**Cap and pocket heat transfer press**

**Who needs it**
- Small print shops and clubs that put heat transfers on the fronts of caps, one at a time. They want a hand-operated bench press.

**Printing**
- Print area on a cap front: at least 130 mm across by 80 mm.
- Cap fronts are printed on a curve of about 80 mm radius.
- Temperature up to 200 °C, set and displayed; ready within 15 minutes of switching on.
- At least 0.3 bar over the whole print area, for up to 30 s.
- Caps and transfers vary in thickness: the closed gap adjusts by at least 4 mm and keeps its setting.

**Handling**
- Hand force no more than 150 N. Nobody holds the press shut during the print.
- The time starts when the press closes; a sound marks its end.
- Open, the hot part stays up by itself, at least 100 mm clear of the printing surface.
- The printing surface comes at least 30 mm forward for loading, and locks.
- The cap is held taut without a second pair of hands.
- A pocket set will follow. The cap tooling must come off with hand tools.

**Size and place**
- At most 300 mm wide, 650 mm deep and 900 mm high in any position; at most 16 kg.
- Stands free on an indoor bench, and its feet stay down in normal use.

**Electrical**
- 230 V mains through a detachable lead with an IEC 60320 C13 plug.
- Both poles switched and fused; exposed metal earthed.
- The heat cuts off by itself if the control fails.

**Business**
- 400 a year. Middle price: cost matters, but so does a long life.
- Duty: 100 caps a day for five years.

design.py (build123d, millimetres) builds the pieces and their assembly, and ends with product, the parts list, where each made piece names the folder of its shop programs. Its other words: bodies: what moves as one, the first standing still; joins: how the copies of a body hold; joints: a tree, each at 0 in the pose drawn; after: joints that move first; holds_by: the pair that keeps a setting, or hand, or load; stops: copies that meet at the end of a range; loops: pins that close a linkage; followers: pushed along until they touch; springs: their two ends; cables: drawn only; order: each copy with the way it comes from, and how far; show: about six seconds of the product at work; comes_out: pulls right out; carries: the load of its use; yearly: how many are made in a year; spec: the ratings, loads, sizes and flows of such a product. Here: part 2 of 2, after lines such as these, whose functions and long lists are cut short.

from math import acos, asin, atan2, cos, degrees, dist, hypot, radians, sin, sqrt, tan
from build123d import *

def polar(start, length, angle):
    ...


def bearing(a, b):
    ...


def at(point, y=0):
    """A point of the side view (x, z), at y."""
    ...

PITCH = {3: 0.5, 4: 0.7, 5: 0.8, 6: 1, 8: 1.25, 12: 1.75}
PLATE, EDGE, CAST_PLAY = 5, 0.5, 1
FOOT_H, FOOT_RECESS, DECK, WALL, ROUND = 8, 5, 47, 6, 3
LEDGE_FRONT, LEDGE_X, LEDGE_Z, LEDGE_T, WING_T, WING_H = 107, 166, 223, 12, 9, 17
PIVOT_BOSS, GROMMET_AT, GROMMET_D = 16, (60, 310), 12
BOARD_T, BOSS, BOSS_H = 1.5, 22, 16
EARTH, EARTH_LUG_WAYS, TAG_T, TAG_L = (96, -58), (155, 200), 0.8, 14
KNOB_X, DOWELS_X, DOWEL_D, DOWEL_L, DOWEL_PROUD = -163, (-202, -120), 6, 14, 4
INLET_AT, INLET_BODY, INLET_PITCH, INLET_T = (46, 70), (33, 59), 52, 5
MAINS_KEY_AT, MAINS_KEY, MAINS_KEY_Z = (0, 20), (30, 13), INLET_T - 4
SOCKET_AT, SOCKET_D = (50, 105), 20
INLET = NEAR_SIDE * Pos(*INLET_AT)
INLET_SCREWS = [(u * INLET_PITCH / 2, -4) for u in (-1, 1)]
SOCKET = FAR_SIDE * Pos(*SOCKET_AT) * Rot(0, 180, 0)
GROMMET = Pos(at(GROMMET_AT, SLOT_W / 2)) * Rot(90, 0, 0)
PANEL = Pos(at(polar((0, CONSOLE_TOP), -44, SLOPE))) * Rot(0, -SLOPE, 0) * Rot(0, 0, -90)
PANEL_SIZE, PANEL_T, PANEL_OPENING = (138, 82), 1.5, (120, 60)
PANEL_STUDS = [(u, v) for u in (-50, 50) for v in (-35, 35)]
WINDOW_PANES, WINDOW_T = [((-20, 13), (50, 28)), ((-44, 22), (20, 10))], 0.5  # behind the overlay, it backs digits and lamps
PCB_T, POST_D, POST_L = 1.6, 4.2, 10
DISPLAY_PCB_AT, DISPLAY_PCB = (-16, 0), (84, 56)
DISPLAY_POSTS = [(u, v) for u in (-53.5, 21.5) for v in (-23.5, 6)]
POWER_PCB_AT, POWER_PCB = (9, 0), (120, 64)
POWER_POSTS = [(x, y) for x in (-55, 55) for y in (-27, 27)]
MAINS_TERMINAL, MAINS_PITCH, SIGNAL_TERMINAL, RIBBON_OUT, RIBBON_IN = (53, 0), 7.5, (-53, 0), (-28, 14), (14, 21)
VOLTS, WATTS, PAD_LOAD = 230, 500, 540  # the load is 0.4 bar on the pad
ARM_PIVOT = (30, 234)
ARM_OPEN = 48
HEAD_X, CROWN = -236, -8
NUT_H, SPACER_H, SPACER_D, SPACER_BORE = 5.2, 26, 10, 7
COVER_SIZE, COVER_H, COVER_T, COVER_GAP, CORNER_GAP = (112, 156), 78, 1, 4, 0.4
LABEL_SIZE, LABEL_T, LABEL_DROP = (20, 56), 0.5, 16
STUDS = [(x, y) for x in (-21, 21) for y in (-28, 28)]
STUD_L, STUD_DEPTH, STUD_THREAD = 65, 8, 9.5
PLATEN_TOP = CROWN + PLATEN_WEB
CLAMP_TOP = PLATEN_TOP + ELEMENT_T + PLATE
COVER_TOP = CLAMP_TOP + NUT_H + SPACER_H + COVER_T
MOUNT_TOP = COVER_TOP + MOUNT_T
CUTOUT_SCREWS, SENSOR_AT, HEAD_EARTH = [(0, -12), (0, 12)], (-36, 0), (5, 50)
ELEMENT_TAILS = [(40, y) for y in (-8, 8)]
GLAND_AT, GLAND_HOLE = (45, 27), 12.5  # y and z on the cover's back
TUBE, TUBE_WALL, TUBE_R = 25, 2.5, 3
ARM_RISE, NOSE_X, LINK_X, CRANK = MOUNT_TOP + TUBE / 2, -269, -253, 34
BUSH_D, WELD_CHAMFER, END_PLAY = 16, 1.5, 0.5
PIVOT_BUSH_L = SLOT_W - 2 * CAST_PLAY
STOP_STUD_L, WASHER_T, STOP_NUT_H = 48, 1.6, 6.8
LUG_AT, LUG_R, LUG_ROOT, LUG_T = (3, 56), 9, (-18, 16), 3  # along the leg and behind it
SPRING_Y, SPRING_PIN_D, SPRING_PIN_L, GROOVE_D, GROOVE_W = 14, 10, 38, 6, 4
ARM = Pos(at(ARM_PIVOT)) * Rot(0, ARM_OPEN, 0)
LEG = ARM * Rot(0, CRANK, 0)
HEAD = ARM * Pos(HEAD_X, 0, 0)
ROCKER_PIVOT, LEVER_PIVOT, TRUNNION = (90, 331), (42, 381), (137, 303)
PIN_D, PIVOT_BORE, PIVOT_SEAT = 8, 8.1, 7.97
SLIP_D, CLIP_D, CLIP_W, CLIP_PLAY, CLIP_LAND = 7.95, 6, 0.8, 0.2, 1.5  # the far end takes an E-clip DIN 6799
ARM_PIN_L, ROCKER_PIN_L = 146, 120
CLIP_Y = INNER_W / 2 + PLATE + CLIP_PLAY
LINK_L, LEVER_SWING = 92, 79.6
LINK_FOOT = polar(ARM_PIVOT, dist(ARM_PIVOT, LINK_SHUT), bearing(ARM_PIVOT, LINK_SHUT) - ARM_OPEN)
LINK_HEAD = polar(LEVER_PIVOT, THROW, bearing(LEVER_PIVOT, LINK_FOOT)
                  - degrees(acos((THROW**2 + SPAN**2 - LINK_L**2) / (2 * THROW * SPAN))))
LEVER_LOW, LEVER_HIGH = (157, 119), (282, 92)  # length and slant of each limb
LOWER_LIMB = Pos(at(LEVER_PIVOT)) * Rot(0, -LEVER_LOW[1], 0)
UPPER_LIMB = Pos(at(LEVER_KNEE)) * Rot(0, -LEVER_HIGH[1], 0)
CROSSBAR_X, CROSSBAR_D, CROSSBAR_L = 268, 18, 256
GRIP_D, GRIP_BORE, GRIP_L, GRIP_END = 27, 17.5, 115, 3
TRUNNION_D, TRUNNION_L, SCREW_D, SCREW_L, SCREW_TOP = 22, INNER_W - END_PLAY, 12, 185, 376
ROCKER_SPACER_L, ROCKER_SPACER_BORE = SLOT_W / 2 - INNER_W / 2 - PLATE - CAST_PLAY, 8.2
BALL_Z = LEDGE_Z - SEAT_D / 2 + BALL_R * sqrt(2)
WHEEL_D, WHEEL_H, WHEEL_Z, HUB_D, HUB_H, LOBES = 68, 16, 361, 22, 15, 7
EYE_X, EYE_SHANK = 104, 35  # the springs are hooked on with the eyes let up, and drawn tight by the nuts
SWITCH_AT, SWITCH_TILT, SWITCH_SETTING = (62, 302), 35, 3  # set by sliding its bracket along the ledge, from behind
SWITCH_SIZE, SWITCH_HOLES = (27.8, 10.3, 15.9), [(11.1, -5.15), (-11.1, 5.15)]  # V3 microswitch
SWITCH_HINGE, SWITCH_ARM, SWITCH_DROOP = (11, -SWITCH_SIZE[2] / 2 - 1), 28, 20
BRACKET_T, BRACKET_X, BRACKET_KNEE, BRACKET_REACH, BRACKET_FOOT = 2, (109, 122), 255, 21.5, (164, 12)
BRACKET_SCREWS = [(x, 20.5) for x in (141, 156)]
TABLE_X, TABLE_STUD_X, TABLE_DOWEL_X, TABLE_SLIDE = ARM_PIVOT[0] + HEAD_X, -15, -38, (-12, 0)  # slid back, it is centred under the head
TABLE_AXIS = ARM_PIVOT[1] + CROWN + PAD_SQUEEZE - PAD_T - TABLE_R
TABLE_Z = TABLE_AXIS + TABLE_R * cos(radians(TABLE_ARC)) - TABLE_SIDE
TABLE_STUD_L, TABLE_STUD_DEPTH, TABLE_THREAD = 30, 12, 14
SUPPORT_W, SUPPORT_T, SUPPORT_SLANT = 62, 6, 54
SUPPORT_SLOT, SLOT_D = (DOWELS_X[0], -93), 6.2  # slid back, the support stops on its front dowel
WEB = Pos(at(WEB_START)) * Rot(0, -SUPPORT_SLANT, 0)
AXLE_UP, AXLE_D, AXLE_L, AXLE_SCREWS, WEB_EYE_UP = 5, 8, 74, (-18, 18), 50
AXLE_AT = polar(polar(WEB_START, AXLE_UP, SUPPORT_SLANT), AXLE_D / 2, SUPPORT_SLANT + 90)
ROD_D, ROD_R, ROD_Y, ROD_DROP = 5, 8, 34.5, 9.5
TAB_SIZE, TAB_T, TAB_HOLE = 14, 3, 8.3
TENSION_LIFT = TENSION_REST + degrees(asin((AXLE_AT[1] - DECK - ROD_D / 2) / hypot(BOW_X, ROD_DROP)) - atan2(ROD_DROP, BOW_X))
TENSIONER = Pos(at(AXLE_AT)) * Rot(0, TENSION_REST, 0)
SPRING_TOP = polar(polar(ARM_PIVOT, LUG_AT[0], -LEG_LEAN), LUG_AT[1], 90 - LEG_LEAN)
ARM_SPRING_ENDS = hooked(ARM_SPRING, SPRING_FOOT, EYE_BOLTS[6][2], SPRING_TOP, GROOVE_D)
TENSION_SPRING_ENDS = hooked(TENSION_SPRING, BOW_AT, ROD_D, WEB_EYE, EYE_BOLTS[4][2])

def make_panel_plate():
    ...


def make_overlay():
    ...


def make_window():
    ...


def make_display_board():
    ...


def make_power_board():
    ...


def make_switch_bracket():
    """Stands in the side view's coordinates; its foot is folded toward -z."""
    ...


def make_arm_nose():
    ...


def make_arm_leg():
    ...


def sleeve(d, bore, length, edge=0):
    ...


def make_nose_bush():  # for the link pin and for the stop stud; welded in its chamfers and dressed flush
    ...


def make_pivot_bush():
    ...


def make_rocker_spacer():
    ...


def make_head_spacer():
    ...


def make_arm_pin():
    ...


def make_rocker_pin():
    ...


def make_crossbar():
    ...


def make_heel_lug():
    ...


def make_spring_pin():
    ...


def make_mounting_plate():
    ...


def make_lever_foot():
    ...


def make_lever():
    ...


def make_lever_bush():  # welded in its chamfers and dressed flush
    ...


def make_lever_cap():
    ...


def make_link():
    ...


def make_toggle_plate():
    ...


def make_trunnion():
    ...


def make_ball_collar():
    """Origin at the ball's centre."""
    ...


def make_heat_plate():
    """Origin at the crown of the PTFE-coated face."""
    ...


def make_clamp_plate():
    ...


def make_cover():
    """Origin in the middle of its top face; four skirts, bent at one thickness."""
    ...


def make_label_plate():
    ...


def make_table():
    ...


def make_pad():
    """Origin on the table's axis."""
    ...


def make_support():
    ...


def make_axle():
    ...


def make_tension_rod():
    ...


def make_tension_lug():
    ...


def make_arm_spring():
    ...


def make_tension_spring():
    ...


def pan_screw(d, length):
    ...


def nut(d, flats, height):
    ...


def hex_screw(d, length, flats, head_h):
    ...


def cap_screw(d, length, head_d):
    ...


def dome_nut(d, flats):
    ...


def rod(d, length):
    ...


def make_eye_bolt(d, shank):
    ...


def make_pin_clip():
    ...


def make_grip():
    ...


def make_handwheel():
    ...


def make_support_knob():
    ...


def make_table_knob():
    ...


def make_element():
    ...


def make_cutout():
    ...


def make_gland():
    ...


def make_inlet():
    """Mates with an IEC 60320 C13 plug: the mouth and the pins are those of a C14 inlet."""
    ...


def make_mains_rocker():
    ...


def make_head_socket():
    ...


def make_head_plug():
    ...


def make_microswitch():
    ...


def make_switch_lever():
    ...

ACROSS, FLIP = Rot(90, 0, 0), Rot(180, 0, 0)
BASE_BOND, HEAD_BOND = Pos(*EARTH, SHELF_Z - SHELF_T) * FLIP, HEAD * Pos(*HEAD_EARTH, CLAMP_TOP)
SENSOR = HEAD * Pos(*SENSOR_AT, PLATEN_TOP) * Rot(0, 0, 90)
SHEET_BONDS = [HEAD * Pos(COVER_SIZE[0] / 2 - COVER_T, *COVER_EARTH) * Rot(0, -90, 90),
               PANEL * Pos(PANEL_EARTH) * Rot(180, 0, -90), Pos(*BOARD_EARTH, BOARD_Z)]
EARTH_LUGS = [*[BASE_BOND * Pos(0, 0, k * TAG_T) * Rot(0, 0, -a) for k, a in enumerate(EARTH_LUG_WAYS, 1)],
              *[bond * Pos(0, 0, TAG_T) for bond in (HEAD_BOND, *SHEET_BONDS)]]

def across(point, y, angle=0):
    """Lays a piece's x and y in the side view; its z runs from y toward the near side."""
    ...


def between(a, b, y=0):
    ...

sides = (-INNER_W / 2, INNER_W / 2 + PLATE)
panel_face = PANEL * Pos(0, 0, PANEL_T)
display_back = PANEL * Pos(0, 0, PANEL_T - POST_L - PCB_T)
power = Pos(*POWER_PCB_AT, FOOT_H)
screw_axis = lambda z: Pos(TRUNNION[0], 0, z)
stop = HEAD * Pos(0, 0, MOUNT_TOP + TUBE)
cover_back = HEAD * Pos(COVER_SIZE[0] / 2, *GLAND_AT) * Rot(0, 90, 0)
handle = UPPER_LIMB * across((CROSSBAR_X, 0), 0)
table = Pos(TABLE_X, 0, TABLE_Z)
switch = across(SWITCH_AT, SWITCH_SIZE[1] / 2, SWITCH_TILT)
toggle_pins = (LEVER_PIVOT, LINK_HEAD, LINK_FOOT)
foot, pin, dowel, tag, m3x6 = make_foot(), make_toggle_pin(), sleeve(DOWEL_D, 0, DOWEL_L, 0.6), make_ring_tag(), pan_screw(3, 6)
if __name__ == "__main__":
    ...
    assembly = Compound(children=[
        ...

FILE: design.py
        *[place * sleeve(8, 4.3, TAG_T) for place in (BASE_BOND, HEAD_BOND, *SHEET_BONDS)],  # Lock washer
        *[place * tag for place in EARTH_LUGS],  # Earth lug
        BASE_BOND * Pos(0, 0, 3 * TAG_T) * pan_screw(4, 10),  # Earth screw-1

        *[bond * Pos(0, 0, -t) * sleeve(4, 0, 8) for bond, t in zip(SHEET_BONDS, (COVER_T, PANEL_T, BOARD_T))],  # Earth stud
        *[bond * Pos(0, 0, 2 * TAG_T) * nut(4, 7, 3.2) for bond in SHEET_BONDS],  # Earth nut
        INLET * make_inlet(),  # Inlet-1
        INLET * Pos(*MAINS_KEY_AT, MAINS_KEY_Z) * make_mains_rocker(),  # Mains rocker-1
        *[INLET * Pos(*p, INLET_T) * pan_screw(3, 10) for p in INLET_SCREWS],  # Inlet screw
        SOCKET * make_head_socket(),  # Head socket-1
        SOCKET * Pos(0, 0, -WALL) * FLIP * nut(SOCKET_D, 24, 4),  # Socket nut-1
        SOCKET * Pos(0, 0, 12) * make_head_plug(),  # Head plug-1
        PANEL * make_panel_plate(),  # Panel plate-1
        panel_face * make_overlay(),  # Overlay-1
        panel_face * Pos(0, 0, -WINDOW_T) * make_window(),  # Window-1
        *[panel_face * Pos(p) * FLIP * sleeve(3, 0, 12) for p in PANEL_STUDS],  # Panel stud
        *[PANEL * Pos(*p, -WALL) * FLIP * nut(3, 5.5, 2.4) for p in PANEL_STUDS],  # Panel nut
        *[panel_face * Pos(p) * FLIP * sleeve(POST_D, 3, POST_L) for p in DISPLAY_POSTS],  # Display post
        display_back * Pos(DISPLAY_PCB_AT) * make_display_board(),  # Display board-1
        *[display_back * Pos(p) * FLIP * m3x6 for p in DISPLAY_POSTS],  # Display screw
        *[power * Pos(p) * sleeve(POST_D, 3, POST_L) for p in POWER_POSTS],  # Power post
        power * Pos(0, 0, POST_L) * make_power_board(),  # Power board-1
        *[power * Pos(*p, POST_L + PCB_T) * m3x6 for p in POWER_POSTS],  # Power screw
        across((0, 0), SWITCH_SIZE[1] / 2) * make_switch_bracket(),  # Switch bracket-1
        *[Pos(x, y, LEDGE_Z + BRACKET_T) * cap_screw(4, 10, 7) for x, y in BRACKET_SCREWS],  # Bracket screw
        switch * make_microswitch(),  # Microswitch-1
        switch * Pos(*SWITCH_HINGE, SWITCH_SIZE[1] / 2) * Rot(0, 0, 180 + SWITCH_DROOP) * make_switch_lever(),  # Switch lever-1
        *[switch * Pos(*p, SWITCH_SIZE[1]) * pan_screw(3, 16) for p in SWITCH_HOLES],  # Switch screw
        *[switch * Pos(*p, -BRACKET_T) * FLIP * nut(3, 5.5, 2.4) for p in SWITCH_HOLES],  # Switch nut

        across(ARM_PIVOT, ARM_PIN_L / 2) * make_arm_pin(),  # Arm pin-1
        across(ROCKER_PIVOT, ROCKER_PIN_L / 2) * make_rocker_pin(),  # Rocker pin-1
        *[across(ROCKER_PIVOT, y) * make_rocker_spacer() for y in (-sides[1], sides[1] + ROCKER_SPACER_L)],  # Rocker spacer
        *[across(ROCKER_PIVOT, y) * make_toggle_plate() for y in sides],  # Toggle plate
        across(TRUNNION, 0) * make_trunnion(),  # Trunnion-1
        screw_axis(SCREW_TOP) * rod(SCREW_D, SCREW_L),  # Pressure screw-1
        screw_axis(WHEEL_Z) * make_handwheel(),  # Handwheel-1
        screw_axis(BALL_Z) * make_ball_collar(),  # Ball collar-1
        *[screw_axis(z) * nut(SCREW_D, 18, 6) for z in (WHEEL_Z - 6, BALL_Z)],  # Lock nut
        screw_axis(LEDGE_Z - LEDGE_T - END_PLAY) * FLIP * nut(SCREW_D, 18, 14.4),  # Keeper nut-1
        LOWER_LIMB * make_lever_foot(),  # Lever foot-1
        UPPER_LIMB * make_lever(),  # Lever-1
        UPPER_LIMB * Pos(LEVER_HIGH[0], 0, 0) * Rot(0, 90, 0) * make_lever_cap(),  # Lever cap-1
        *[across(p, TUBE / 2) * make_lever_bush() for p in (LEVER_PIVOT, LINK_HEAD)],  # Lever bush
        handle * Pos(0, 0, -CROSSBAR_L / 2) * make_crossbar(),  # Crossbar-1
        *[handle * Rot(a, 0, 0) * Pos(0, 0, CROSSBAR_L / 2 + GRIP_END - GRIP_L) * make_grip() for a in (0, 180)],  # Grip
        *[across(p, 0) * pin for p in toggle_pins],  # Toggle pin
        *[across(p, CLIP_Y + CLIP_W - 0.05) * make_pin_clip() for p in toggle_pins],  # Pin clip
        *[across(LINK_FOOT, y, bearing(LINK_FOOT, LINK_HEAD)) * make_link() for y in sides],  # Link
        ARM * Pos(0, 0, ARM_RISE) * make_arm_nose(),  # Arm nose-1
        LEG * make_arm_leg(),  # Arm leg-1
        *[place * make_nose_bush() for place in (across(LINK_FOOT, TUBE / 2), HEAD * Pos(0, 0, MOUNT_TOP))],  # Nose bush
        across(ARM_PIVOT, PIVOT_BUSH_L / 2) * make_pivot_bush(),  # Pivot bush-1
        LEG * across((0, 0), LUG_T / 2) * make_heel_lug(),  # Heel lug-1
        across(SPRING_TOP, 0) * make_spring_pin(),  # Spring pin-1
        *[between(*ARM_SPRING_ENDS, y) * make_arm_spring() for y in (-SPRING_Y, SPRING_Y)],  # Arm spring
        HEAD * Pos(0, 0, COVER_TOP) * make_mounting_plate(),  # Mounting plate-1
        HEAD * Pos(0, 0, COVER_TOP + STOP_STUD_L) * rod(8, STOP_STUD_L),  # Stop stud-1
        stop * sleeve(16, 8.4, WASHER_T),  # Stop washer-1
        stop * Pos(0, 0, WASHER_T) * nut(8, 13, STOP_NUT_H),  # Stop nut-1
        stop * Pos(0, 0, WASHER_T + STOP_NUT_H) * dome_nut(8, 13),  # Stop dome-1
        HEAD * Pos(0, 0, CROWN) * make_heat_plate(),  # Heat plate-1
        HEAD * Pos(0, 0, PLATEN_TOP) * make_element(),  # Element-1
        HEAD * Pos(0, 0, CLAMP_TOP - PLATE) * make_clamp_plate(),  # Clamp plate-1
        *[HEAD * Pos(*p, PLATEN_TOP - STUD_DEPTH + STUD_L) * rod(6, STUD_L) for p in STUDS],  # Head stud
        *[HEAD * Pos(*p, z) * nut(6, 10, NUT_H) for z in (CLAMP_TOP, MOUNT_TOP) for p in STUDS],  # Head nut
        *[HEAD * Pos(*p, CLAMP_TOP + NUT_H) * make_head_spacer() for p in STUDS],  # Head spacer
        *[HEAD * Pos(*p, MOUNT_TOP + NUT_H) * dome_nut(6, 10) for p in STUDS],  # Dome nut
        HEAD * Pos(0, 0, PLATEN_TOP) * make_cutout(),  # Thermal cut-out-1
        *[HEAD * Pos(*p, PLATEN_TOP + 1) * m3x6 for p in CUTOUT_SCREWS],  # Cut-out screw
        SENSOR * tag,  # Thermocouple-1
        SENSOR * Pos(0, 0, TAG_T) * pan_screw(4, 6),  # Sensor screw-1
        HEAD_BOND * Pos(0, 0, 2 * TAG_T) * pan_screw(4, 6),  # Head earth screw-1
        HEAD * Pos(0, 0, COVER_TOP) * make_cover(),  # Cover-1
        HEAD * Pos(-COVER_SIZE[0] / 2, 0, COVER_TOP - LABEL_DROP) * Rot(0, -90, 0) * make_label_plate(),  # Label plate-1
        cover_back * make_gland(),  # Gland-1
        cover_back * Pos(0, 0, -COVER_T) * FLIP * nut(12, 18, 6),  # Gland nut-1
        Pos(0, 0, 0) * make_support(),  # Support-1
        Pos(KNOB_X, 0, DECK + SUPPORT_T) * make_support_knob(),  # Support knob-1
        table * make_table(),  # Table-1
        Pos(TABLE_X, 0, TABLE_AXIS) * make_pad(),  # Pad-1
        table * Pos(TABLE_STUD_X, 0, TABLE_STUD_DEPTH) * rod(6, TABLE_STUD_L),  # Table stud-1
        table * Pos(TABLE_DOWEL_X, 0, -DOWEL_PROUD) * dowel,  # Table dowel-1
        table * Pos(TABLE_STUD_X, 0, -SUPPORT_T) * FLIP * make_table_knob(),  # Table knob-1
        across(AXLE_AT, AXLE_L / 2, SUPPORT_SLANT) * make_axle(),  # Axle-1
        *[WEB * Pos(AXLE_UP, y, -SUPPORT_T) * FLIP * hex_screw(4, 12, 7, 2.8) for y in AXLE_SCREWS],  # Axle screw
        WEB * Pos(WEB_EYE_UP, 0) * make_eye_bolt(4, 6),  # Tension eye-1
        TENSIONER * Pos(0, 0, -ROD_DROP) * make_tension_rod(),  # Tension rod-1
        *[TENSIONER * across((0, 0), y + TAB_T / 2) * make_tension_lug() for y in (-ROD_Y, ROD_Y)],  # Tension lug
        between(*TENSION_SPRING_ENDS) * make_tension_spring(),  # Tension spring-1
    ])


def copies(name, count):
    return [f"{name}-{k + 1}" for k in range(count)]


def made(name, material, finish, **more):
    return {name: dict(folder=name.lower().replace(" ", "_"), material=material, finish=finish, **more)}


def bought(name, what, **more):
    return {name: dict(bought=what, **more)}


def thread(d, male, start, end, pitch=None):
    return [{"male": male, "d": d, "pitch": pitch or PITCH[d], "from": [0, 0, start], "to": [0, 0, end]}]


def way(place, x=0, y=0, z=1):
    return tuple((place * Pos(x, y, z)).position - place.position)


def spot(place, x=0, y=0, z=0):
    return tuple((place * Pos(x, y, z)).position)


def put(names, side=None, travel=0, **more):
    step = {"put": [names] if isinstance(names, str) else names, **more}
    return step | {"from": side, "travel": travel} if side else step


def earthed(k):
    """The steps that put a stud, a lock washer, a lug and a nut on the k-th sheet."""
    inward = way(SHEET_BONDS[k - 1])
    return [put(f"Earth stud-{k}", way(SHEET_BONDS[k - 1], z=-1), 12),
            *[put(name, inward, 10) for name in (f"Lock washer-{k + 2}", f"Earth lug-{k + 3}", f"Earth nut-{k}")]]


def hinge(name, on, moves, point, **more):
    return {"name": name, "type": "hinge", "on": on, "moves": moves, "at": at(point), "axis": NEAR, **more}


def wire(colour, body, *points, d=2.2):
    """An insulated wire within one body."""
    ways = [Vector(b) - Vector(a) for a, b in zip([points[0], *points], [*points[1:], points[-1]])]
    return {"d": d, "finish": f"{colour} rubber", "through": [(body, p, w.normalized()) for p, w in zip(points, ways)]}


STEEL, SHEET, FREE_CUTTING, SHAFT = "mild steel S235", "steel DC01", "free-cutting steel 11SMnPb30", "hardened shaft steel"
LIGHT, DARK, ZINC, BLACK = "#d9dbdd paint", "#565b63 paint", "zinc steel", "black plastic"
ABOVE, BELOW, NEAR, FAR, BACK, FRONT = (0, 0, 1), (0, 0, -1), (0, -1, 0), (0, 1, 0), (1, 0, 0), (-1, 0, 0)
HEAD_UP, HEAD_DOWN, PANEL_OUT, PANEL_IN = way(HEAD), way(HEAD, z=-1), way(PANEL), way(PANEL, z=-1)
GREEN_YELLOW, BRAID = "#9acd32", "#c8b070"
INLET_UNIT = "IEC C14 inlet 250 V with two-pole switch, two 3.15 A fuses and line filter"
SWITCH_UNIT = "V3 microswitch with gold contacts, 30 V 0.1 A, long lever"
CONNECTOR = "7-pole locking connector 250 V 7 A"
HEAD_COPIES = [*copies("Head stud", 4), *copies("Head nut", 8), *copies("Head spacer", 4), *copies("Dome nut", 4),
               *copies("Cut-out screw", 2), "Heat plate-1", "Element-1", "Clamp plate-1", "Thermal cut-out-1", "Thermocouple-1",
               "Sensor screw-1", "Lock washer-2", "Earth lug-3", "Head earth screw-1", "Cover-1", "Label plate-1", "Gland-1", "Gland nut-1",
               "Earth stud-1", "Lock washer-3", "Earth lug-4", "Earth nut-1"]
POWER_TOP = Pos(*POWER_PCB_AT, FOOT_H + POST_L + PCB_T)
LOAD_L, MAINS_L, MAINS_N, LOAD_N = (spot(POWER_TOP, MAINS_TERMINAL[0], MAINS_PITCH * (k - 1.5)) for k in range(4))
START, COMMON, PROBE_PLUS, PROBE_MINUS, SIGNAL_EARTH = (spot(POWER_TOP, SIGNAL_TERMINAL[0], 5.08 * (2 - k), 10) for k in range(5))
# Three earthed poles lie in a row across the connector, between the mains pair and the probe's.
POLE_L, POLE_N, GUARD_A, POLE_PLUS, POLE_MINUS, GUARD_B = (spot(SOCKET, *polar((0, 0), 5.5, 60 * k + 150), -20) for k in range(6))
POLE_EARTH = spot(SOCKET, 0, 0, -20)
on_switch = lambda u, v, y=0: spot(across(SWITCH_AT, y, SWITCH_TILT), u, v)
barrel = lambda tag, beyond=0: spot(tag, TAG_L + beyond, 0, 1.5)
GLAND_INSIDE = spot(HEAD, COVER_SIZE[0] / 2 - 8, *GLAND_AT)
over = lambda point, height=28: (point[0], point[1], point[2] + height)
in_head = lambda point, z: spot(HEAD, *point, CLAMP_TOP + z)

product = {
    "name": "Cap and pocket heat transfer press",
    "yearly": 400,
    "pieces": {
        **made("Base", "aluminium A356", LIGHT),
        **made("Bottom board", SHEET, ZINC),
        **made("Panel plate", SHEET, DARK),
        **made("Overlay", "PET", "#2b5a8c plastic"),
        **made("Window", "PET", "clear"),
        **made("Display board", "FR4", "green plastic"),
        **made("Power board", "FR4", "green plastic"),
        **made("Switch bracket", SHEET, ZINC),
        **made("Arm pin", SHAFT, "steel"),
        **made("Rocker spacer", FREE_CUTTING, ZINC),
        **made("Toggle plate", STEEL, ZINC),
        **made("Trunnion", FREE_CUTTING, ZINC),
        **made("Ball collar", FREE_CUTTING, ZINC),
        **made("Lever", STEEL, DARK),
        **made("Lever foot", STEEL, DARK),
        **made("Lever cap", STEEL, DARK),
        **made("Lever bush", STEEL, DARK),
        **made("Crossbar", STEEL, DARK),
        **made("Toggle pin", "steel C45", "blackened steel"),
        **made("Link", STEEL, ZINC),
        **made("Arm nose", STEEL, DARK),
        **made("Arm leg", STEEL, DARK),
        **made("Nose bush", STEEL, DARK),
        **made("Pivot bush", STEEL, DARK),
        **made("Heel lug", STEEL, DARK),
        **made("Spring pin", STEEL, DARK),
        **made("Arm spring", "spring steel", "steel"),
        **made("Mounting plate", STEEL, DARK),
        **made("Heat plate", "aluminium 6063-T6", "#4a4a48 paint"),  # the coat is PTFE
        **made("Clamp plate", STEEL, ZINC),
        **made("Head spacer", "stainless steel 304", "stainless steel"),
        **made("Cover", SHEET, LIGHT),
        **made("Label plate", "aluminium 5052-H32", "aluminium"),
        **made("Support", "structural steel S355", DARK),
        **made("Table", "aluminium 6063-T6", "aluminium",
               threads=[{"male": False, "d": 6, "pitch": 1, "from": [TABLE_STUD_X, 0, 0], "to": [TABLE_STUD_X, 0, TABLE_THREAD]}]),
        **made("Pad", "silicone", "#b5482f rubber"),  # closed-cell silicone sponge
        **made("Axle", FREE_CUTTING, ZINC),
        **made("Tension rod", STEEL, ZINC),
        **made("Tension lug", STEEL, ZINC),
        **made("Tension spring", "spring steel", "steel"),
        **bought("Rocker pin", f"hardened dowel pin DIN 6325 {PIN_D} x {ROCKER_PIN_L}", material="bearing steel 100Cr6", finish="steel"),
        **bought("Foot", "screw-on rubber foot 15 x 8", material="rubber", finish="black rubber"),
        **bought("Grip", "closed rubber hand grip 18 x 115", material="rubber", finish="black rubber"),
        **bought("Handwheel", "lobed handwheel 68 with M12 insert", material="bakelite", finish=BLACK, threads=thread(12, False, 0, 18)),
        **bought("Support knob", "fluted knob screw M6, thread 17, overall 33", material="steel", finish=BLACK, threads=thread(6, True, 0, -17)),
        **bought("Spring eye", f"collared eye bolt M6 x {EYE_SHANK}, eye 6", material="steel", finish=ZINC, threads=thread(6, True, 0, -EYE_SHANK)),
        **bought("Buffer", "self-adhesive rubber bumper 25 x 12 x 4", material="rubber", finish="black rubber"),
        **bought("Grommet", f"push-in rubber grommet for a {GROMMET_D} hole, bore 4", material="rubber", finish="black rubber"),
        **bought("Tension eye", "screw-in spring eye M4 x 6, eye 4", material="steel", finish=ZINC, threads=thread(4, True, 0, -6)),
        **bought("Inlet", INLET_UNIT, material="PA6-GF30 V0", finish=BLACK, grams=110),
        **bought("Mains rocker", INLET_UNIT, material="PA6-GF30 V0", finish="#c0281e plastic", grams=3),
        **bought("Microswitch", SWITCH_UNIT, material="PBT-GF30 V0", finish=BLACK, grams=6),
        **bought("Switch lever", SWITCH_UNIT, material="stainless steel 304", finish="stainless steel"),
        **bought("Head socket", f"{CONNECTOR}, panel socket with female contacts", material="PA6-GF30 V0", finish=BLACK, threads=thread(SOCKET_D, True, 0, -14, 1)),
        **bought("Socket nut", "panel nut M20 x 1", material="brass", finish="nickel", threads=thread(SOCKET_D, False, 0, 4, 1)),
        **bought("Head plug", f"{CONNECTOR}, angled plug", material="PA6-GF30 V0", finish=BLACK),
        **bought("Element", "mica heating element 230 V 500 W", material="mica", finish="stainless steel", grams=110),
        **bought("Thermal cut-out", "ceramic thermal cut-out 235 C 250 V 10 A, normally closed", material="ceramic", finish="white plastic", grams=8),
        **bought("Thermocouple", "type K thermocouple with M4 ring, insulated junction", material="stainless steel 304", finish="stainless steel"),
        **bought("Earth lug", "crimped high-temperature ring terminal M4 for 1.5 mm2, nickel-plated, 340 C", material="steel", finish="nickel"),
        **bought("Lock washer", "serrated lock washer DIN 6798 A4.3", material="steel", finish=ZINC),
        **bought("Gland", "GLAND M12", material="brass", finish="nickel"),  # with a silicone seal, for 180 C
        **{name: {"bought": size} for size, names in {
            "ISO7045 M3x6": ["Cut-out screw", "Display screw", "Power screw"], "ISO7045 M3x10": ["Inlet screw"],
            "ISO7045 M3x16": ["Switch screw"], "ISO7045 M4x6": ["Head earth screw", "Sensor screw"], "ISO4762 M4x10": ["Bracket screw"],
            "ISO7040 M6": ["Eye nut"], "ISO7089 M6": ["Eye washer"], f"DIN6799 {CLIP_D}": ["Pin clip"],
            "ISO7045 M4x10": ["Board screw", "Earth screw", "Foot screw"], "ISO4017 M4x12": ["Axle screw"],
            "ISO4032 M3": ["Panel nut", "Switch nut"], "ISO4032 M4": ["Earth nut"], "STUD M4x8": ["Earth stud"], "ISO4032 M6": ["Head nut"],
            "ISO4032 M8": ["Stop nut"], "ISO4035 M12": ["Lock nut"], "ISO4035 M12x1.5": ["Gland nut"], "ISO7040 M12": ["Keeper nut"],
            "DIN1587 M6": ["Dome nut"], "DIN1587 M8": ["Stop dome"], "DIN466 M6": ["Table knob"],
            "ISO7089 M8": ["Stop washer"], f"ISO2338 6x{DOWEL_L}": ["Deck dowel", "Table dowel"],
            "STUD M3x12": ["Panel stud"], f"STANDOFF M3x{POST_L}": ["Display post", "Power post"],
            f"ROD M6x{STUD_L}": ["Head stud"], f"ROD M6x{TABLE_STUD_L}": ["Table stud"],
            f"ROD M8x{STOP_STUD_L}": ["Stop stud"], f"ROD M12x{SCREW_L}": ["Pressure screw"]}.items() for name in names},
    },
    "bodies": {
        "frame": ["Base-1"],
        "rocker": ["Toggle plate-1", "Toggle pin-1", "Pin clip-1"],
        "far rocker": ["Toggle plate-2"],
        "trunnion": ["Trunnion-1"],
        "screw": ["Pressure screw-1", "Handwheel-1", "Ball collar-1", *copies("Lock nut", 2), "Keeper nut-1"],
        "lever": ["Lever-1", "Lever foot-1", "Lever cap-1", *copies("Lever bush", 2), "Crossbar-1", *copies("Grip", 2)],
        "links": [*copies("Link", 2), "Toggle pin-2", "Toggle pin-3", "Pin clip-2", "Pin clip-3"],
        "arm": ["Arm nose-1", "Arm leg-1", *copies("Nose bush", 2), "Pivot bush-1", "Heel lug-1", "Spring pin-1", "Mounting plate-1",
                "Stop stud-1", "Stop washer-1", "Stop nut-1", "Stop dome-1", *HEAD_COPIES],
        "support": ["Support-1", "Axle-1", *copies("Axle screw", 2), "Tension eye-1"],
        "support knob": ["Support knob-1"],
        "table": ["Table-1", "Pad-1", "Table stud-1", "Table dowel-1"],
        "table knob": ["Table knob-1"],
        "tensioner": ["Tension rod-1", *copies("Tension lug", 2)],
        "switch lever": ["Switch lever-1"],
        "mains rocker": ["Mains rocker-1"],
    },

    "joins": [
        *[[a, b, "weld"] for a, b in (("Arm nose-1", "Arm leg-1"), ("Nose bush-1", "Arm nose-1"), ("Nose bush-2", "Arm nose-1"),
                                      ("Pivot bush-1", "Arm leg-1"), ("Heel lug-1", "Arm leg-1"), ("Spring pin-1", "Heel lug-1"),
                                      ("Mounting plate-1", "Arm nose-1"), ("Lever foot-1", "Lever-1"), ("Lever bush-1", "Lever foot-1"),
                                      ("Lever bush-2", "Lever-1"), ("Lever cap-1", "Lever-1"), ("Crossbar-1", "Lever-1"))],  # TIG
        *[[lug, "Tension rod-1", "weld"] for lug in copies("Tension lug", 2)],
        *[[pin, "Base-1", "press"] for pin in ("Arm pin-1", "Rocker pin-1", *copies("Deck dowel", 2))],
        *[[pin, plate, "press"] for pin, plate in zip(copies("Toggle pin", 3), ("Toggle plate-1", "Link-1", "Link-1"))],
        *[[clip, pin, "snap"] for clip, pin in zip(copies("Pin clip", 3), copies("Toggle pin", 3))],
        # Studs and posts are self-clinching
        *[[part, "Panel plate-1", "press"] for part in copies("Panel stud", 4) + copies("Display post", 4)],
        *[[post, "Bottom board-1", "press"] for post in copies("Power post", 4)],
        *[[stud, sheet, "press"] for stud, sheet in zip(copies("Earth stud", 3), ("Cover-1", "Panel plate-1", "Bottom board-1"))],
        *[[grip, "Crossbar-1", "press"] for grip in copies("Grip", 2)],
        ["Grommet-1", "Base-1", "press"], ["Buffer-1", "Base-1", "glue"],
        ["Table dowel-1", "Table-1", "press"],
        ["Table stud-1", "Table-1", "glue"], ["Ball collar-1", "Pressure screw-1", "glue"],  # thread locker
        ["Head plug-1", "Head socket-1", "press"],  # pushed in and held by its locking ring
        ["Overlay-1", "Panel plate-1", "glue"], ["Window-1", "Overlay-1", "glue"], ["Label plate-1", "Cover-1", "glue"],
        ["Pad-1", "Table-1", "glue"],  # silicone adhesive
    ],
    "joints": [
        hinge("rock", "frame", "rocker", ROCKER_PIVOT),
        hinge("far rock", "frame", "far rocker", ROCKER_PIVOT),
        hinge("swivel", "rocker", "trunnion", TRUNNION),
        {"name": "pressure", "type": "screw", "on": "trunnion", "moves": "screw", "at": at(TRUNNION), "axis": ABOVE,
         "pitch": PITCH[SCREW_D], "range": [-4.5 * 360, 2.75 * 360],  # to where the keeper nut leans on the ledge
         "after": {"handle": 20}},  # it is set with the press open, and the handle gives way by itself
        # Open, the springs hold the arm's heel on its buffer; shut, the toggle lies past centre on the dome nut.
        hinge("handle", "rocker", "lever", LEVER_PIVOT, range=[0, LEVER_SWING], holds_by=["Arm leg-1", "Buffer-1"]),
        hinge("head", "frame", "arm", ARM_PIVOT),
        hinge("link", "arm", "links", LINK_FOOT),
        {"name": "support clamp", "type": "screw", "on": "frame", "moves": "support knob", "at": (KNOB_X, 0, DECK), "axis": ABOVE,
         "pitch": PITCH[6], "range": [0, 14 * 360], "comes_out": True},
        {"name": "support slide", "type": "slide", "on": "frame", "moves": "support", "at": (KNOB_X, 0, DECK), "axis": BACK,
         "range": [DOWELS_X[1] - SUPPORT_SLOT[1], DOWELS_X[0] - SUPPORT_SLOT[0]], "after": {"support clamp": 360},
         "holds_by": ["Support knob-1", "Support-1"]},
        {"name": "table slide", "type": "slide", "on": "support", "moves": "table", "at": (TABLE_X, 0, TABLE_Z), "axis": BACK,
         "range": TABLE_SLIDE, "after": {"table clamp": 360}, "holds_by": ["Table knob-1", "Support-1"]},
        {"name": "table clamp", "type": "screw", "on": "table", "moves": "table knob", "at": (TABLE_X + TABLE_STUD_X, 0, TABLE_Z),
         "axis": BELOW, "pitch": PITCH[6], "range": [0, 14 * 360], "comes_out": True},
        hinge("tension", "support", "tensioner", AXLE_AT, range=[0, TENSION_LIFT]),
        hinge("timer", "frame", "switch lever", on_switch(*SWITCH_HINGE)[::2], range=[-SWITCH_DROOP, 0]),
        {"name": "mains", "type": "hinge", "on": "frame", "moves": "mains rocker", "at": spot(INLET, *MAINS_KEY_AT, MAINS_KEY_Z),
         "axis": BACK, "range": [0, 20]},
    ],
    "loops": [{"between": ["links", "lever"], "at": at(LINK_HEAD), "axis": NEAR},
              {"between": ["far rocker", "rocker"], "at": at(LEVER_PIVOT), "axis": NEAR},
              {"between": ["screw", "frame"], "at": (TRUNNION[0], 0, BALL_Z), "type": "ball"}],
    "stops": [{"joint": "handle", "at": 0, "between": ["Arm leg-1", "Buffer-1"]},
              {"joint": "handle", "at": LEVER_SWING, "between": ["Lever-1", "Stop dome-1"]},
              {"joint": "tension", "at": 0, "between": ["Tension rod-1", "Support-1"]},
              {"joint": "tension", "at": TENSION_LIFT, "between": ["Tension rod-1", "Base-1"]}],
    "followers": [{"joint": "timer", "between": ["Switch lever-1", "Heel lug-1"], "toward": 1}],
    "springs": [*[{"copy": f"Arm spring-{k + 1}", "from": ["frame", at(ARM_SPRING_ENDS[0], y)], "to": ["arm", at(ARM_SPRING_ENDS[1], y)]}
                  for k, y in enumerate((-SPRING_Y, SPRING_Y))],
                {"copy": "Tension spring-1", "from": ["tensioner", at(TENSION_SPRING_ENDS[0])], "to": ["support", at(TENSION_SPRING_ENDS[1])]}],
    "cables": [
        wire("brown", "frame", spot(INLET, 8, 15, -38), (56, -25, 78), over(MAINS_L), MAINS_L),
        wire("blue", "frame", spot(INLET, -8, 15, -38), (45, -20, 82), over(MAINS_N), MAINS_N),
        *[wire(GREEN_YELLOW, "frame", *way_there, barrel(EARTH_LUGS[k], 10), barrel(EARTH_LUGS[k])) for k, way_there in (
            (1, [spot(INLET, 0, -20, -38), (54, -40, 48), (68, -46, 44)]),
            (0, [POLE_EARTH, (52, 40, 92), (60, -20, 66), (69, -46, 46)]),
            (0, [barrel(EARTH_LUGS[4]), barrel(EARTH_LUGS[4], 8), (20, -36, 92), (60, -30, 62), (69, -48, 44)]),
            (1, [barrel(EARTH_LUGS[5]), barrel(EARTH_LUGS[5], 12), (60, -54, 22)]),
            (5, [SIGNAL_EARTH, over(SIGNAL_EARTH, 8), (-20, -30, 46), (10, -50, 42), (52, -62, 28)]))],  # the low-voltage side is earthed too
        wire(GREEN_YELLOW, "frame", GUARD_A, spot(SOCKET, 0, 0, -26), POLE_EARTH, d=1.4),
        wire(GREEN_YELLOW, "frame", GUARD_B, spot(SOCKET, 0, 0, -26), POLE_EARTH, d=1.4),
        wire("brown", "frame", POLE_L, (58, 42, 92), over(LOAD_L, 36), LOAD_L),
        wire("blue", "frame", POLE_N, (56, 44, 86), over(LOAD_N), LOAD_N),
        *[wire(colour, "frame", pin, (35, 44 + y, 88), (-10, y, 52), over(end, 10), end, d=1.2)
          for colour, pin, end, y in ((BRAID, POLE_PLUS, PROBE_PLUS, -2), ("white", POLE_MINUS, PROBE_MINUS, -6))],
        *[wire(colour, "frame", on_switch(6 * s, SWITCH_SIZE[2] / 2), on_switch(4 * s, 14, 6), spot(GROMMET, s, 0, 8), spot(GROMMET, s, 0, -12),
               (60 + s, 46, 285), (52 + s, 50, 200), (40 + s, 50, 150), (15, s + 35, 90), (-10, s + 6, 54), over(end, 10), end, d=1.4)
          for colour, end, s in (("red", START, 1), ("black", COMMON, -1))],
        wire("grey", "frame", spot(POWER_TOP, *RIBBON_OUT), over(spot(POWER_TOP, *RIBBON_OUT), 25), spot(PANEL, *RIBBON_IN, -30),
             spot(PANEL, *RIBBON_IN, PANEL_T - POST_L - PCB_T), d=4),  # ten-way ribbon
        {"d": 6.5, "finish": "black rubber", "through": [  # sleeved head lead: live, neutral, earth, and the probe's pair in an earthed screen
            ("arm", spot(HEAD, COVER_SIZE[0] / 2 + 22, *GLAND_AT), way(HEAD, 1, 0, 0)), ("frame", (55, 95, 265), (0.2, 0.2, -1)),
            ("frame", spot(SOCKET, 0, 28, 26), BELOW)]},
        # The wires in the head and its lead are nickel-plated copper under mica and glass braid, for 350 C
        wire("brown", "arm", GLAND_INSIDE, in_head((30, 44), 18), in_head((-8, 20), 20), in_head((-20, 4), 12), spot(HEAD, -15, 0, PLATEN_TOP + 10)),
        wire("white", "arm", spot(HEAD, 15, 0, PLATEN_TOP + 10), in_head((26, 4), 12), in_head(ELEMENT_TAILS[1], 6)),
        wire("blue", "arm", GLAND_INSIDE, in_head((38, 36), 20), in_head((38, 0), 20), in_head(ELEMENT_TAILS[0], 6)),
        wire(GREEN_YELLOW, "arm", GLAND_INSIDE, barrel(EARTH_LUGS[2], 10), barrel(EARTH_LUGS[2])),
        wire(GREEN_YELLOW, "arm", barrel(EARTH_LUGS[3]), barrel(EARTH_LUGS[3], 10), in_head((44, 20), 14), barrel(EARTH_LUGS[2], 12), barrel(EARTH_LUGS[2])),
        wire(BRAID, "arm", GLAND_INSIDE, in_head((20, 46), 25), in_head((-28, 42), 22), spot(SENSOR, TAG_L + 4, 0, 12),
             spot(SENSOR, TAG_L - 1, 0, 3), d=2),  # the probe's glass-braided pair
    ],
    "carries": [{"on": ["Pad-1"], "newtons": 1700}],  # the most that 150 N at the handle gives; it returns through the tower, not the feet
    "spec": {"size": [520, 280, 800], "grams": 14500, "volts": VOLTS, "watts": WATTS, "hot": {"Element-1": 235},
             "work": [{"drive": "handle", "by": "arm", "out": "head", "travel": ARM_OPEN}],
             "loads": [{"on": "Heat plate-1", "newtons": PAD_LOAD, "way": HEAD_UP},  # it acts only when the head is shut
                       {"joint": "handle", "newtons": 150}]},
    "order": [
        put("Base-1"),
        put(copies("Deck dowel", 2), ABOVE, 20),
        put("Buffer-1", way(LEG), 10), put("Grommet-1", NEAR, 12),
        *[put(name, BELOW, 70) for name in ("Lock washer-1", *copies("Earth lug", 2), "Earth screw-1")],
        {"group": "panel", "steps": [
            put("Panel plate-1"), put(copies("Panel stud", 4) + copies("Display post", 4), PANEL_OUT, 20), *earthed(2),
            put("Overlay-1", PANEL_OUT, 10), put("Window-1", PANEL_IN, 10),
            put("Display board-1", PANEL_IN, 20), put(copies("Display screw", 4), PANEL_IN, 20)]},
        put("@panel", PANEL_OUT, 40), put(copies("Panel nut", 4), PANEL_IN, 12),
        put("Head socket-1", way(SOCKET), 30), put("Socket nut-1", way(SOCKET, z=-1), 20),
        put(["Inlet-1", "Mains rocker-1"], way(INLET), 50), put(copies("Inlet screw", 2), way(INLET), 20),
        {"group": "arm", "steps": [
            put("Arm leg-1"), put("Pivot bush-1", NEAR, 60), put("Arm nose-1", way(ARM, -1, 0, 0), 30), put("Nose bush-1", NEAR, 40),
            put("Nose bush-2", HEAD_UP, 40), put("Mounting plate-1", HEAD_DOWN, 20), put("Heel lug-1", way(LEG), 20), put("Spring pin-1", NEAR, 40)]},
        put("@arm", path=[(2, 0, 20), (-150, 0, 60)]), put("Arm pin-1", NEAR, 160),
        put(copies("Spring eye", 2), path=[(0, 0, EYE_SHANK + 2), (60, 0, 0)]),
        put(copies("Eye washer", 2), BELOW, EYE_SHANK), put(copies("Eye nut", 2), BELOW, EYE_SHANK),
        put(copies("Arm spring", 2), path=[(3, 0, -3), (-25, 0, 260)]),
        {"group": "timer switch", "steps": [
            put("Switch bracket-1"), put(["Microswitch-1", "Switch lever-1"], NEAR, 20), put(copies("Switch screw", 2), NEAR, 20),
            put(copies("Switch nut", 2), FAR, 10)]},
        put("@timer switch", path=[(0, 0, 2), (0, -3, 0), (0, 0, 140)]),
        {"group": "toggle", "steps": [
            put("Lever-1"), put("Lever foot-1", way(LOWER_LIMB, -1, 0, 0), 30), put(copies("Lever bush", 2), NEAR, 40),
            put("Lever cap-1", way(UPPER_LIMB, 1, 0, 0), 10), put("Crossbar-1", NEAR, 150), put("Grip-1", NEAR, 120), put("Grip-2", FAR, 120),
            {"group": "near plate", "steps": [put("Toggle plate-1"), put("Toggle pin-1", FAR, 10)]},
            put("@near plate", NEAR, 45), put("Trunnion-1", FAR, 10), put("Toggle plate-2", FAR, 12), put("Pin clip-1", FRONT, 12)]},
        put("@toggle", ABOVE, 120), put(copies("Rocker spacer", 2), ABOVE, 60), put("Rocker pin-1", NEAR, 140),
        put("Ball collar-1", ABOVE, 20), put("Lock nut-2", BACK, 50), put("Pressure screw-1", ABOVE, 200),
        put("Keeper nut-1", BELOW, 30), put("Lock nut-1", ABOVE, 30), put("Handwheel-1", ABOVE, 30),
        {"group": "near link", "steps": [put("Link-1"), put(["Toggle pin-2", "Toggle pin-3"], FAR, 10)]},
        put("@near link", NEAR, 45), put("Link-2", FAR, 12), put(["Pin clip-2", "Pin clip-3"], FRONT, 12),
        put(copies("Bracket screw", 2), ABOVE, 12), put("Stop stud-1", HEAD_DOWN, 60),
        put("Stop washer-1", HEAD_UP, 20), put("Stop nut-1", HEAD_UP, 20), put("Stop dome-1", HEAD_UP, 15),
        {"group": "head", "steps": [
            put("Heat plate-1"), put(copies("Head stud", 4), HEAD_UP, 20), put("Element-1", HEAD_UP, 60), put("Clamp plate-1", HEAD_UP, 60),
            put(copies("Head nut", 4), HEAD_UP, 60), put(["Thermal cut-out-1", "Thermocouple-1", "Lock washer-2"], HEAD_UP, 50),
            put("Earth lug-3", HEAD_UP, 50),
            put([*copies("Cut-out screw", 2), "Sensor screw-1", "Head earth screw-1"], HEAD_UP, 50), put(copies("Head spacer", 4), HEAD_UP, 50),
            {"group": "hood", "steps": [
                put("Cover-1"), put("Label plate-1", way(HEAD, -1, 0, 0), 10), put("Gland-1", way(HEAD, 1, 0, 0), 15),
                put("Gland nut-1", way(HEAD, -1, 0, 0), 15), *earthed(1)]},
            put("@hood", HEAD_UP, 100)]},
        put("@head", HEAD_DOWN, 30), put(copies("Head nut", 8)[4:], HEAD_UP, 15), put(copies("Dome nut", 4), HEAD_UP, 15), put("Head plug-1", way(SOCKET), 20),
        {"group": "stand", "steps": [
            put("Support-1"),
            {"group": "tension arm", "steps": [
                put("Tension rod-1"), put(copies("Tension lug", 2), way(TENSIONER), 10), put("Axle-1", NEAR, 80)]},
            put("@tension arm", turn={"at": at(AXLE_AT), "axis": NEAR, "angle": 55}, path=[(-15, 0, -19), (0, 0, -21), (230, 0, 0)]),
            put(copies("Axle screw", 2), way(WEB, z=-1), 13), put("Tension eye-1", way(WEB), 15),
            put("Tension spring-1", NEAR, 50),
            {"group": "padded table", "steps": [
                put("Table-1"), put(["Table stud-1", "Table dowel-1"], BELOW, 20), put("Pad-1", ABOVE, 50)]},
            put("@padded table", ABOVE, 25), put("Table knob-1", BELOW, 15)]},
        put("@stand", ABOVE, 10), put("Support knob-1", ABOVE, 25),
        {"group": "bottom", "steps": [
            put("Bottom board-1"), put(copies("Power post", 4), BELOW, 15), *earthed(3),
            put("Power board-1", ABOVE, 10), put(copies("Power screw", 4), ABOVE, 10)]},
        put("@bottom", BELOW, 40), put(copies("Board screw", 2), BELOW, 15),
        put(copies("Foot", 4), BELOW, 10), put(copies("Foot screw", 4), BELOW, 20),
    ],
    "show": [{"move": {"mains": 20}, "seconds": 0.4}, {"light": True, "seconds": 0.4},
             {"move": {"tension": 30}, "seconds": 0.6}, {"move": {"tension": 0}, "seconds": 0.6},
             {"move": {"handle": LEVER_SWING}, "seconds": 2}, {"move": {"handle": LEVER_SWING}, "seconds": 1}, {"move": {"handle": 0}, "seconds": 1.6}],
}
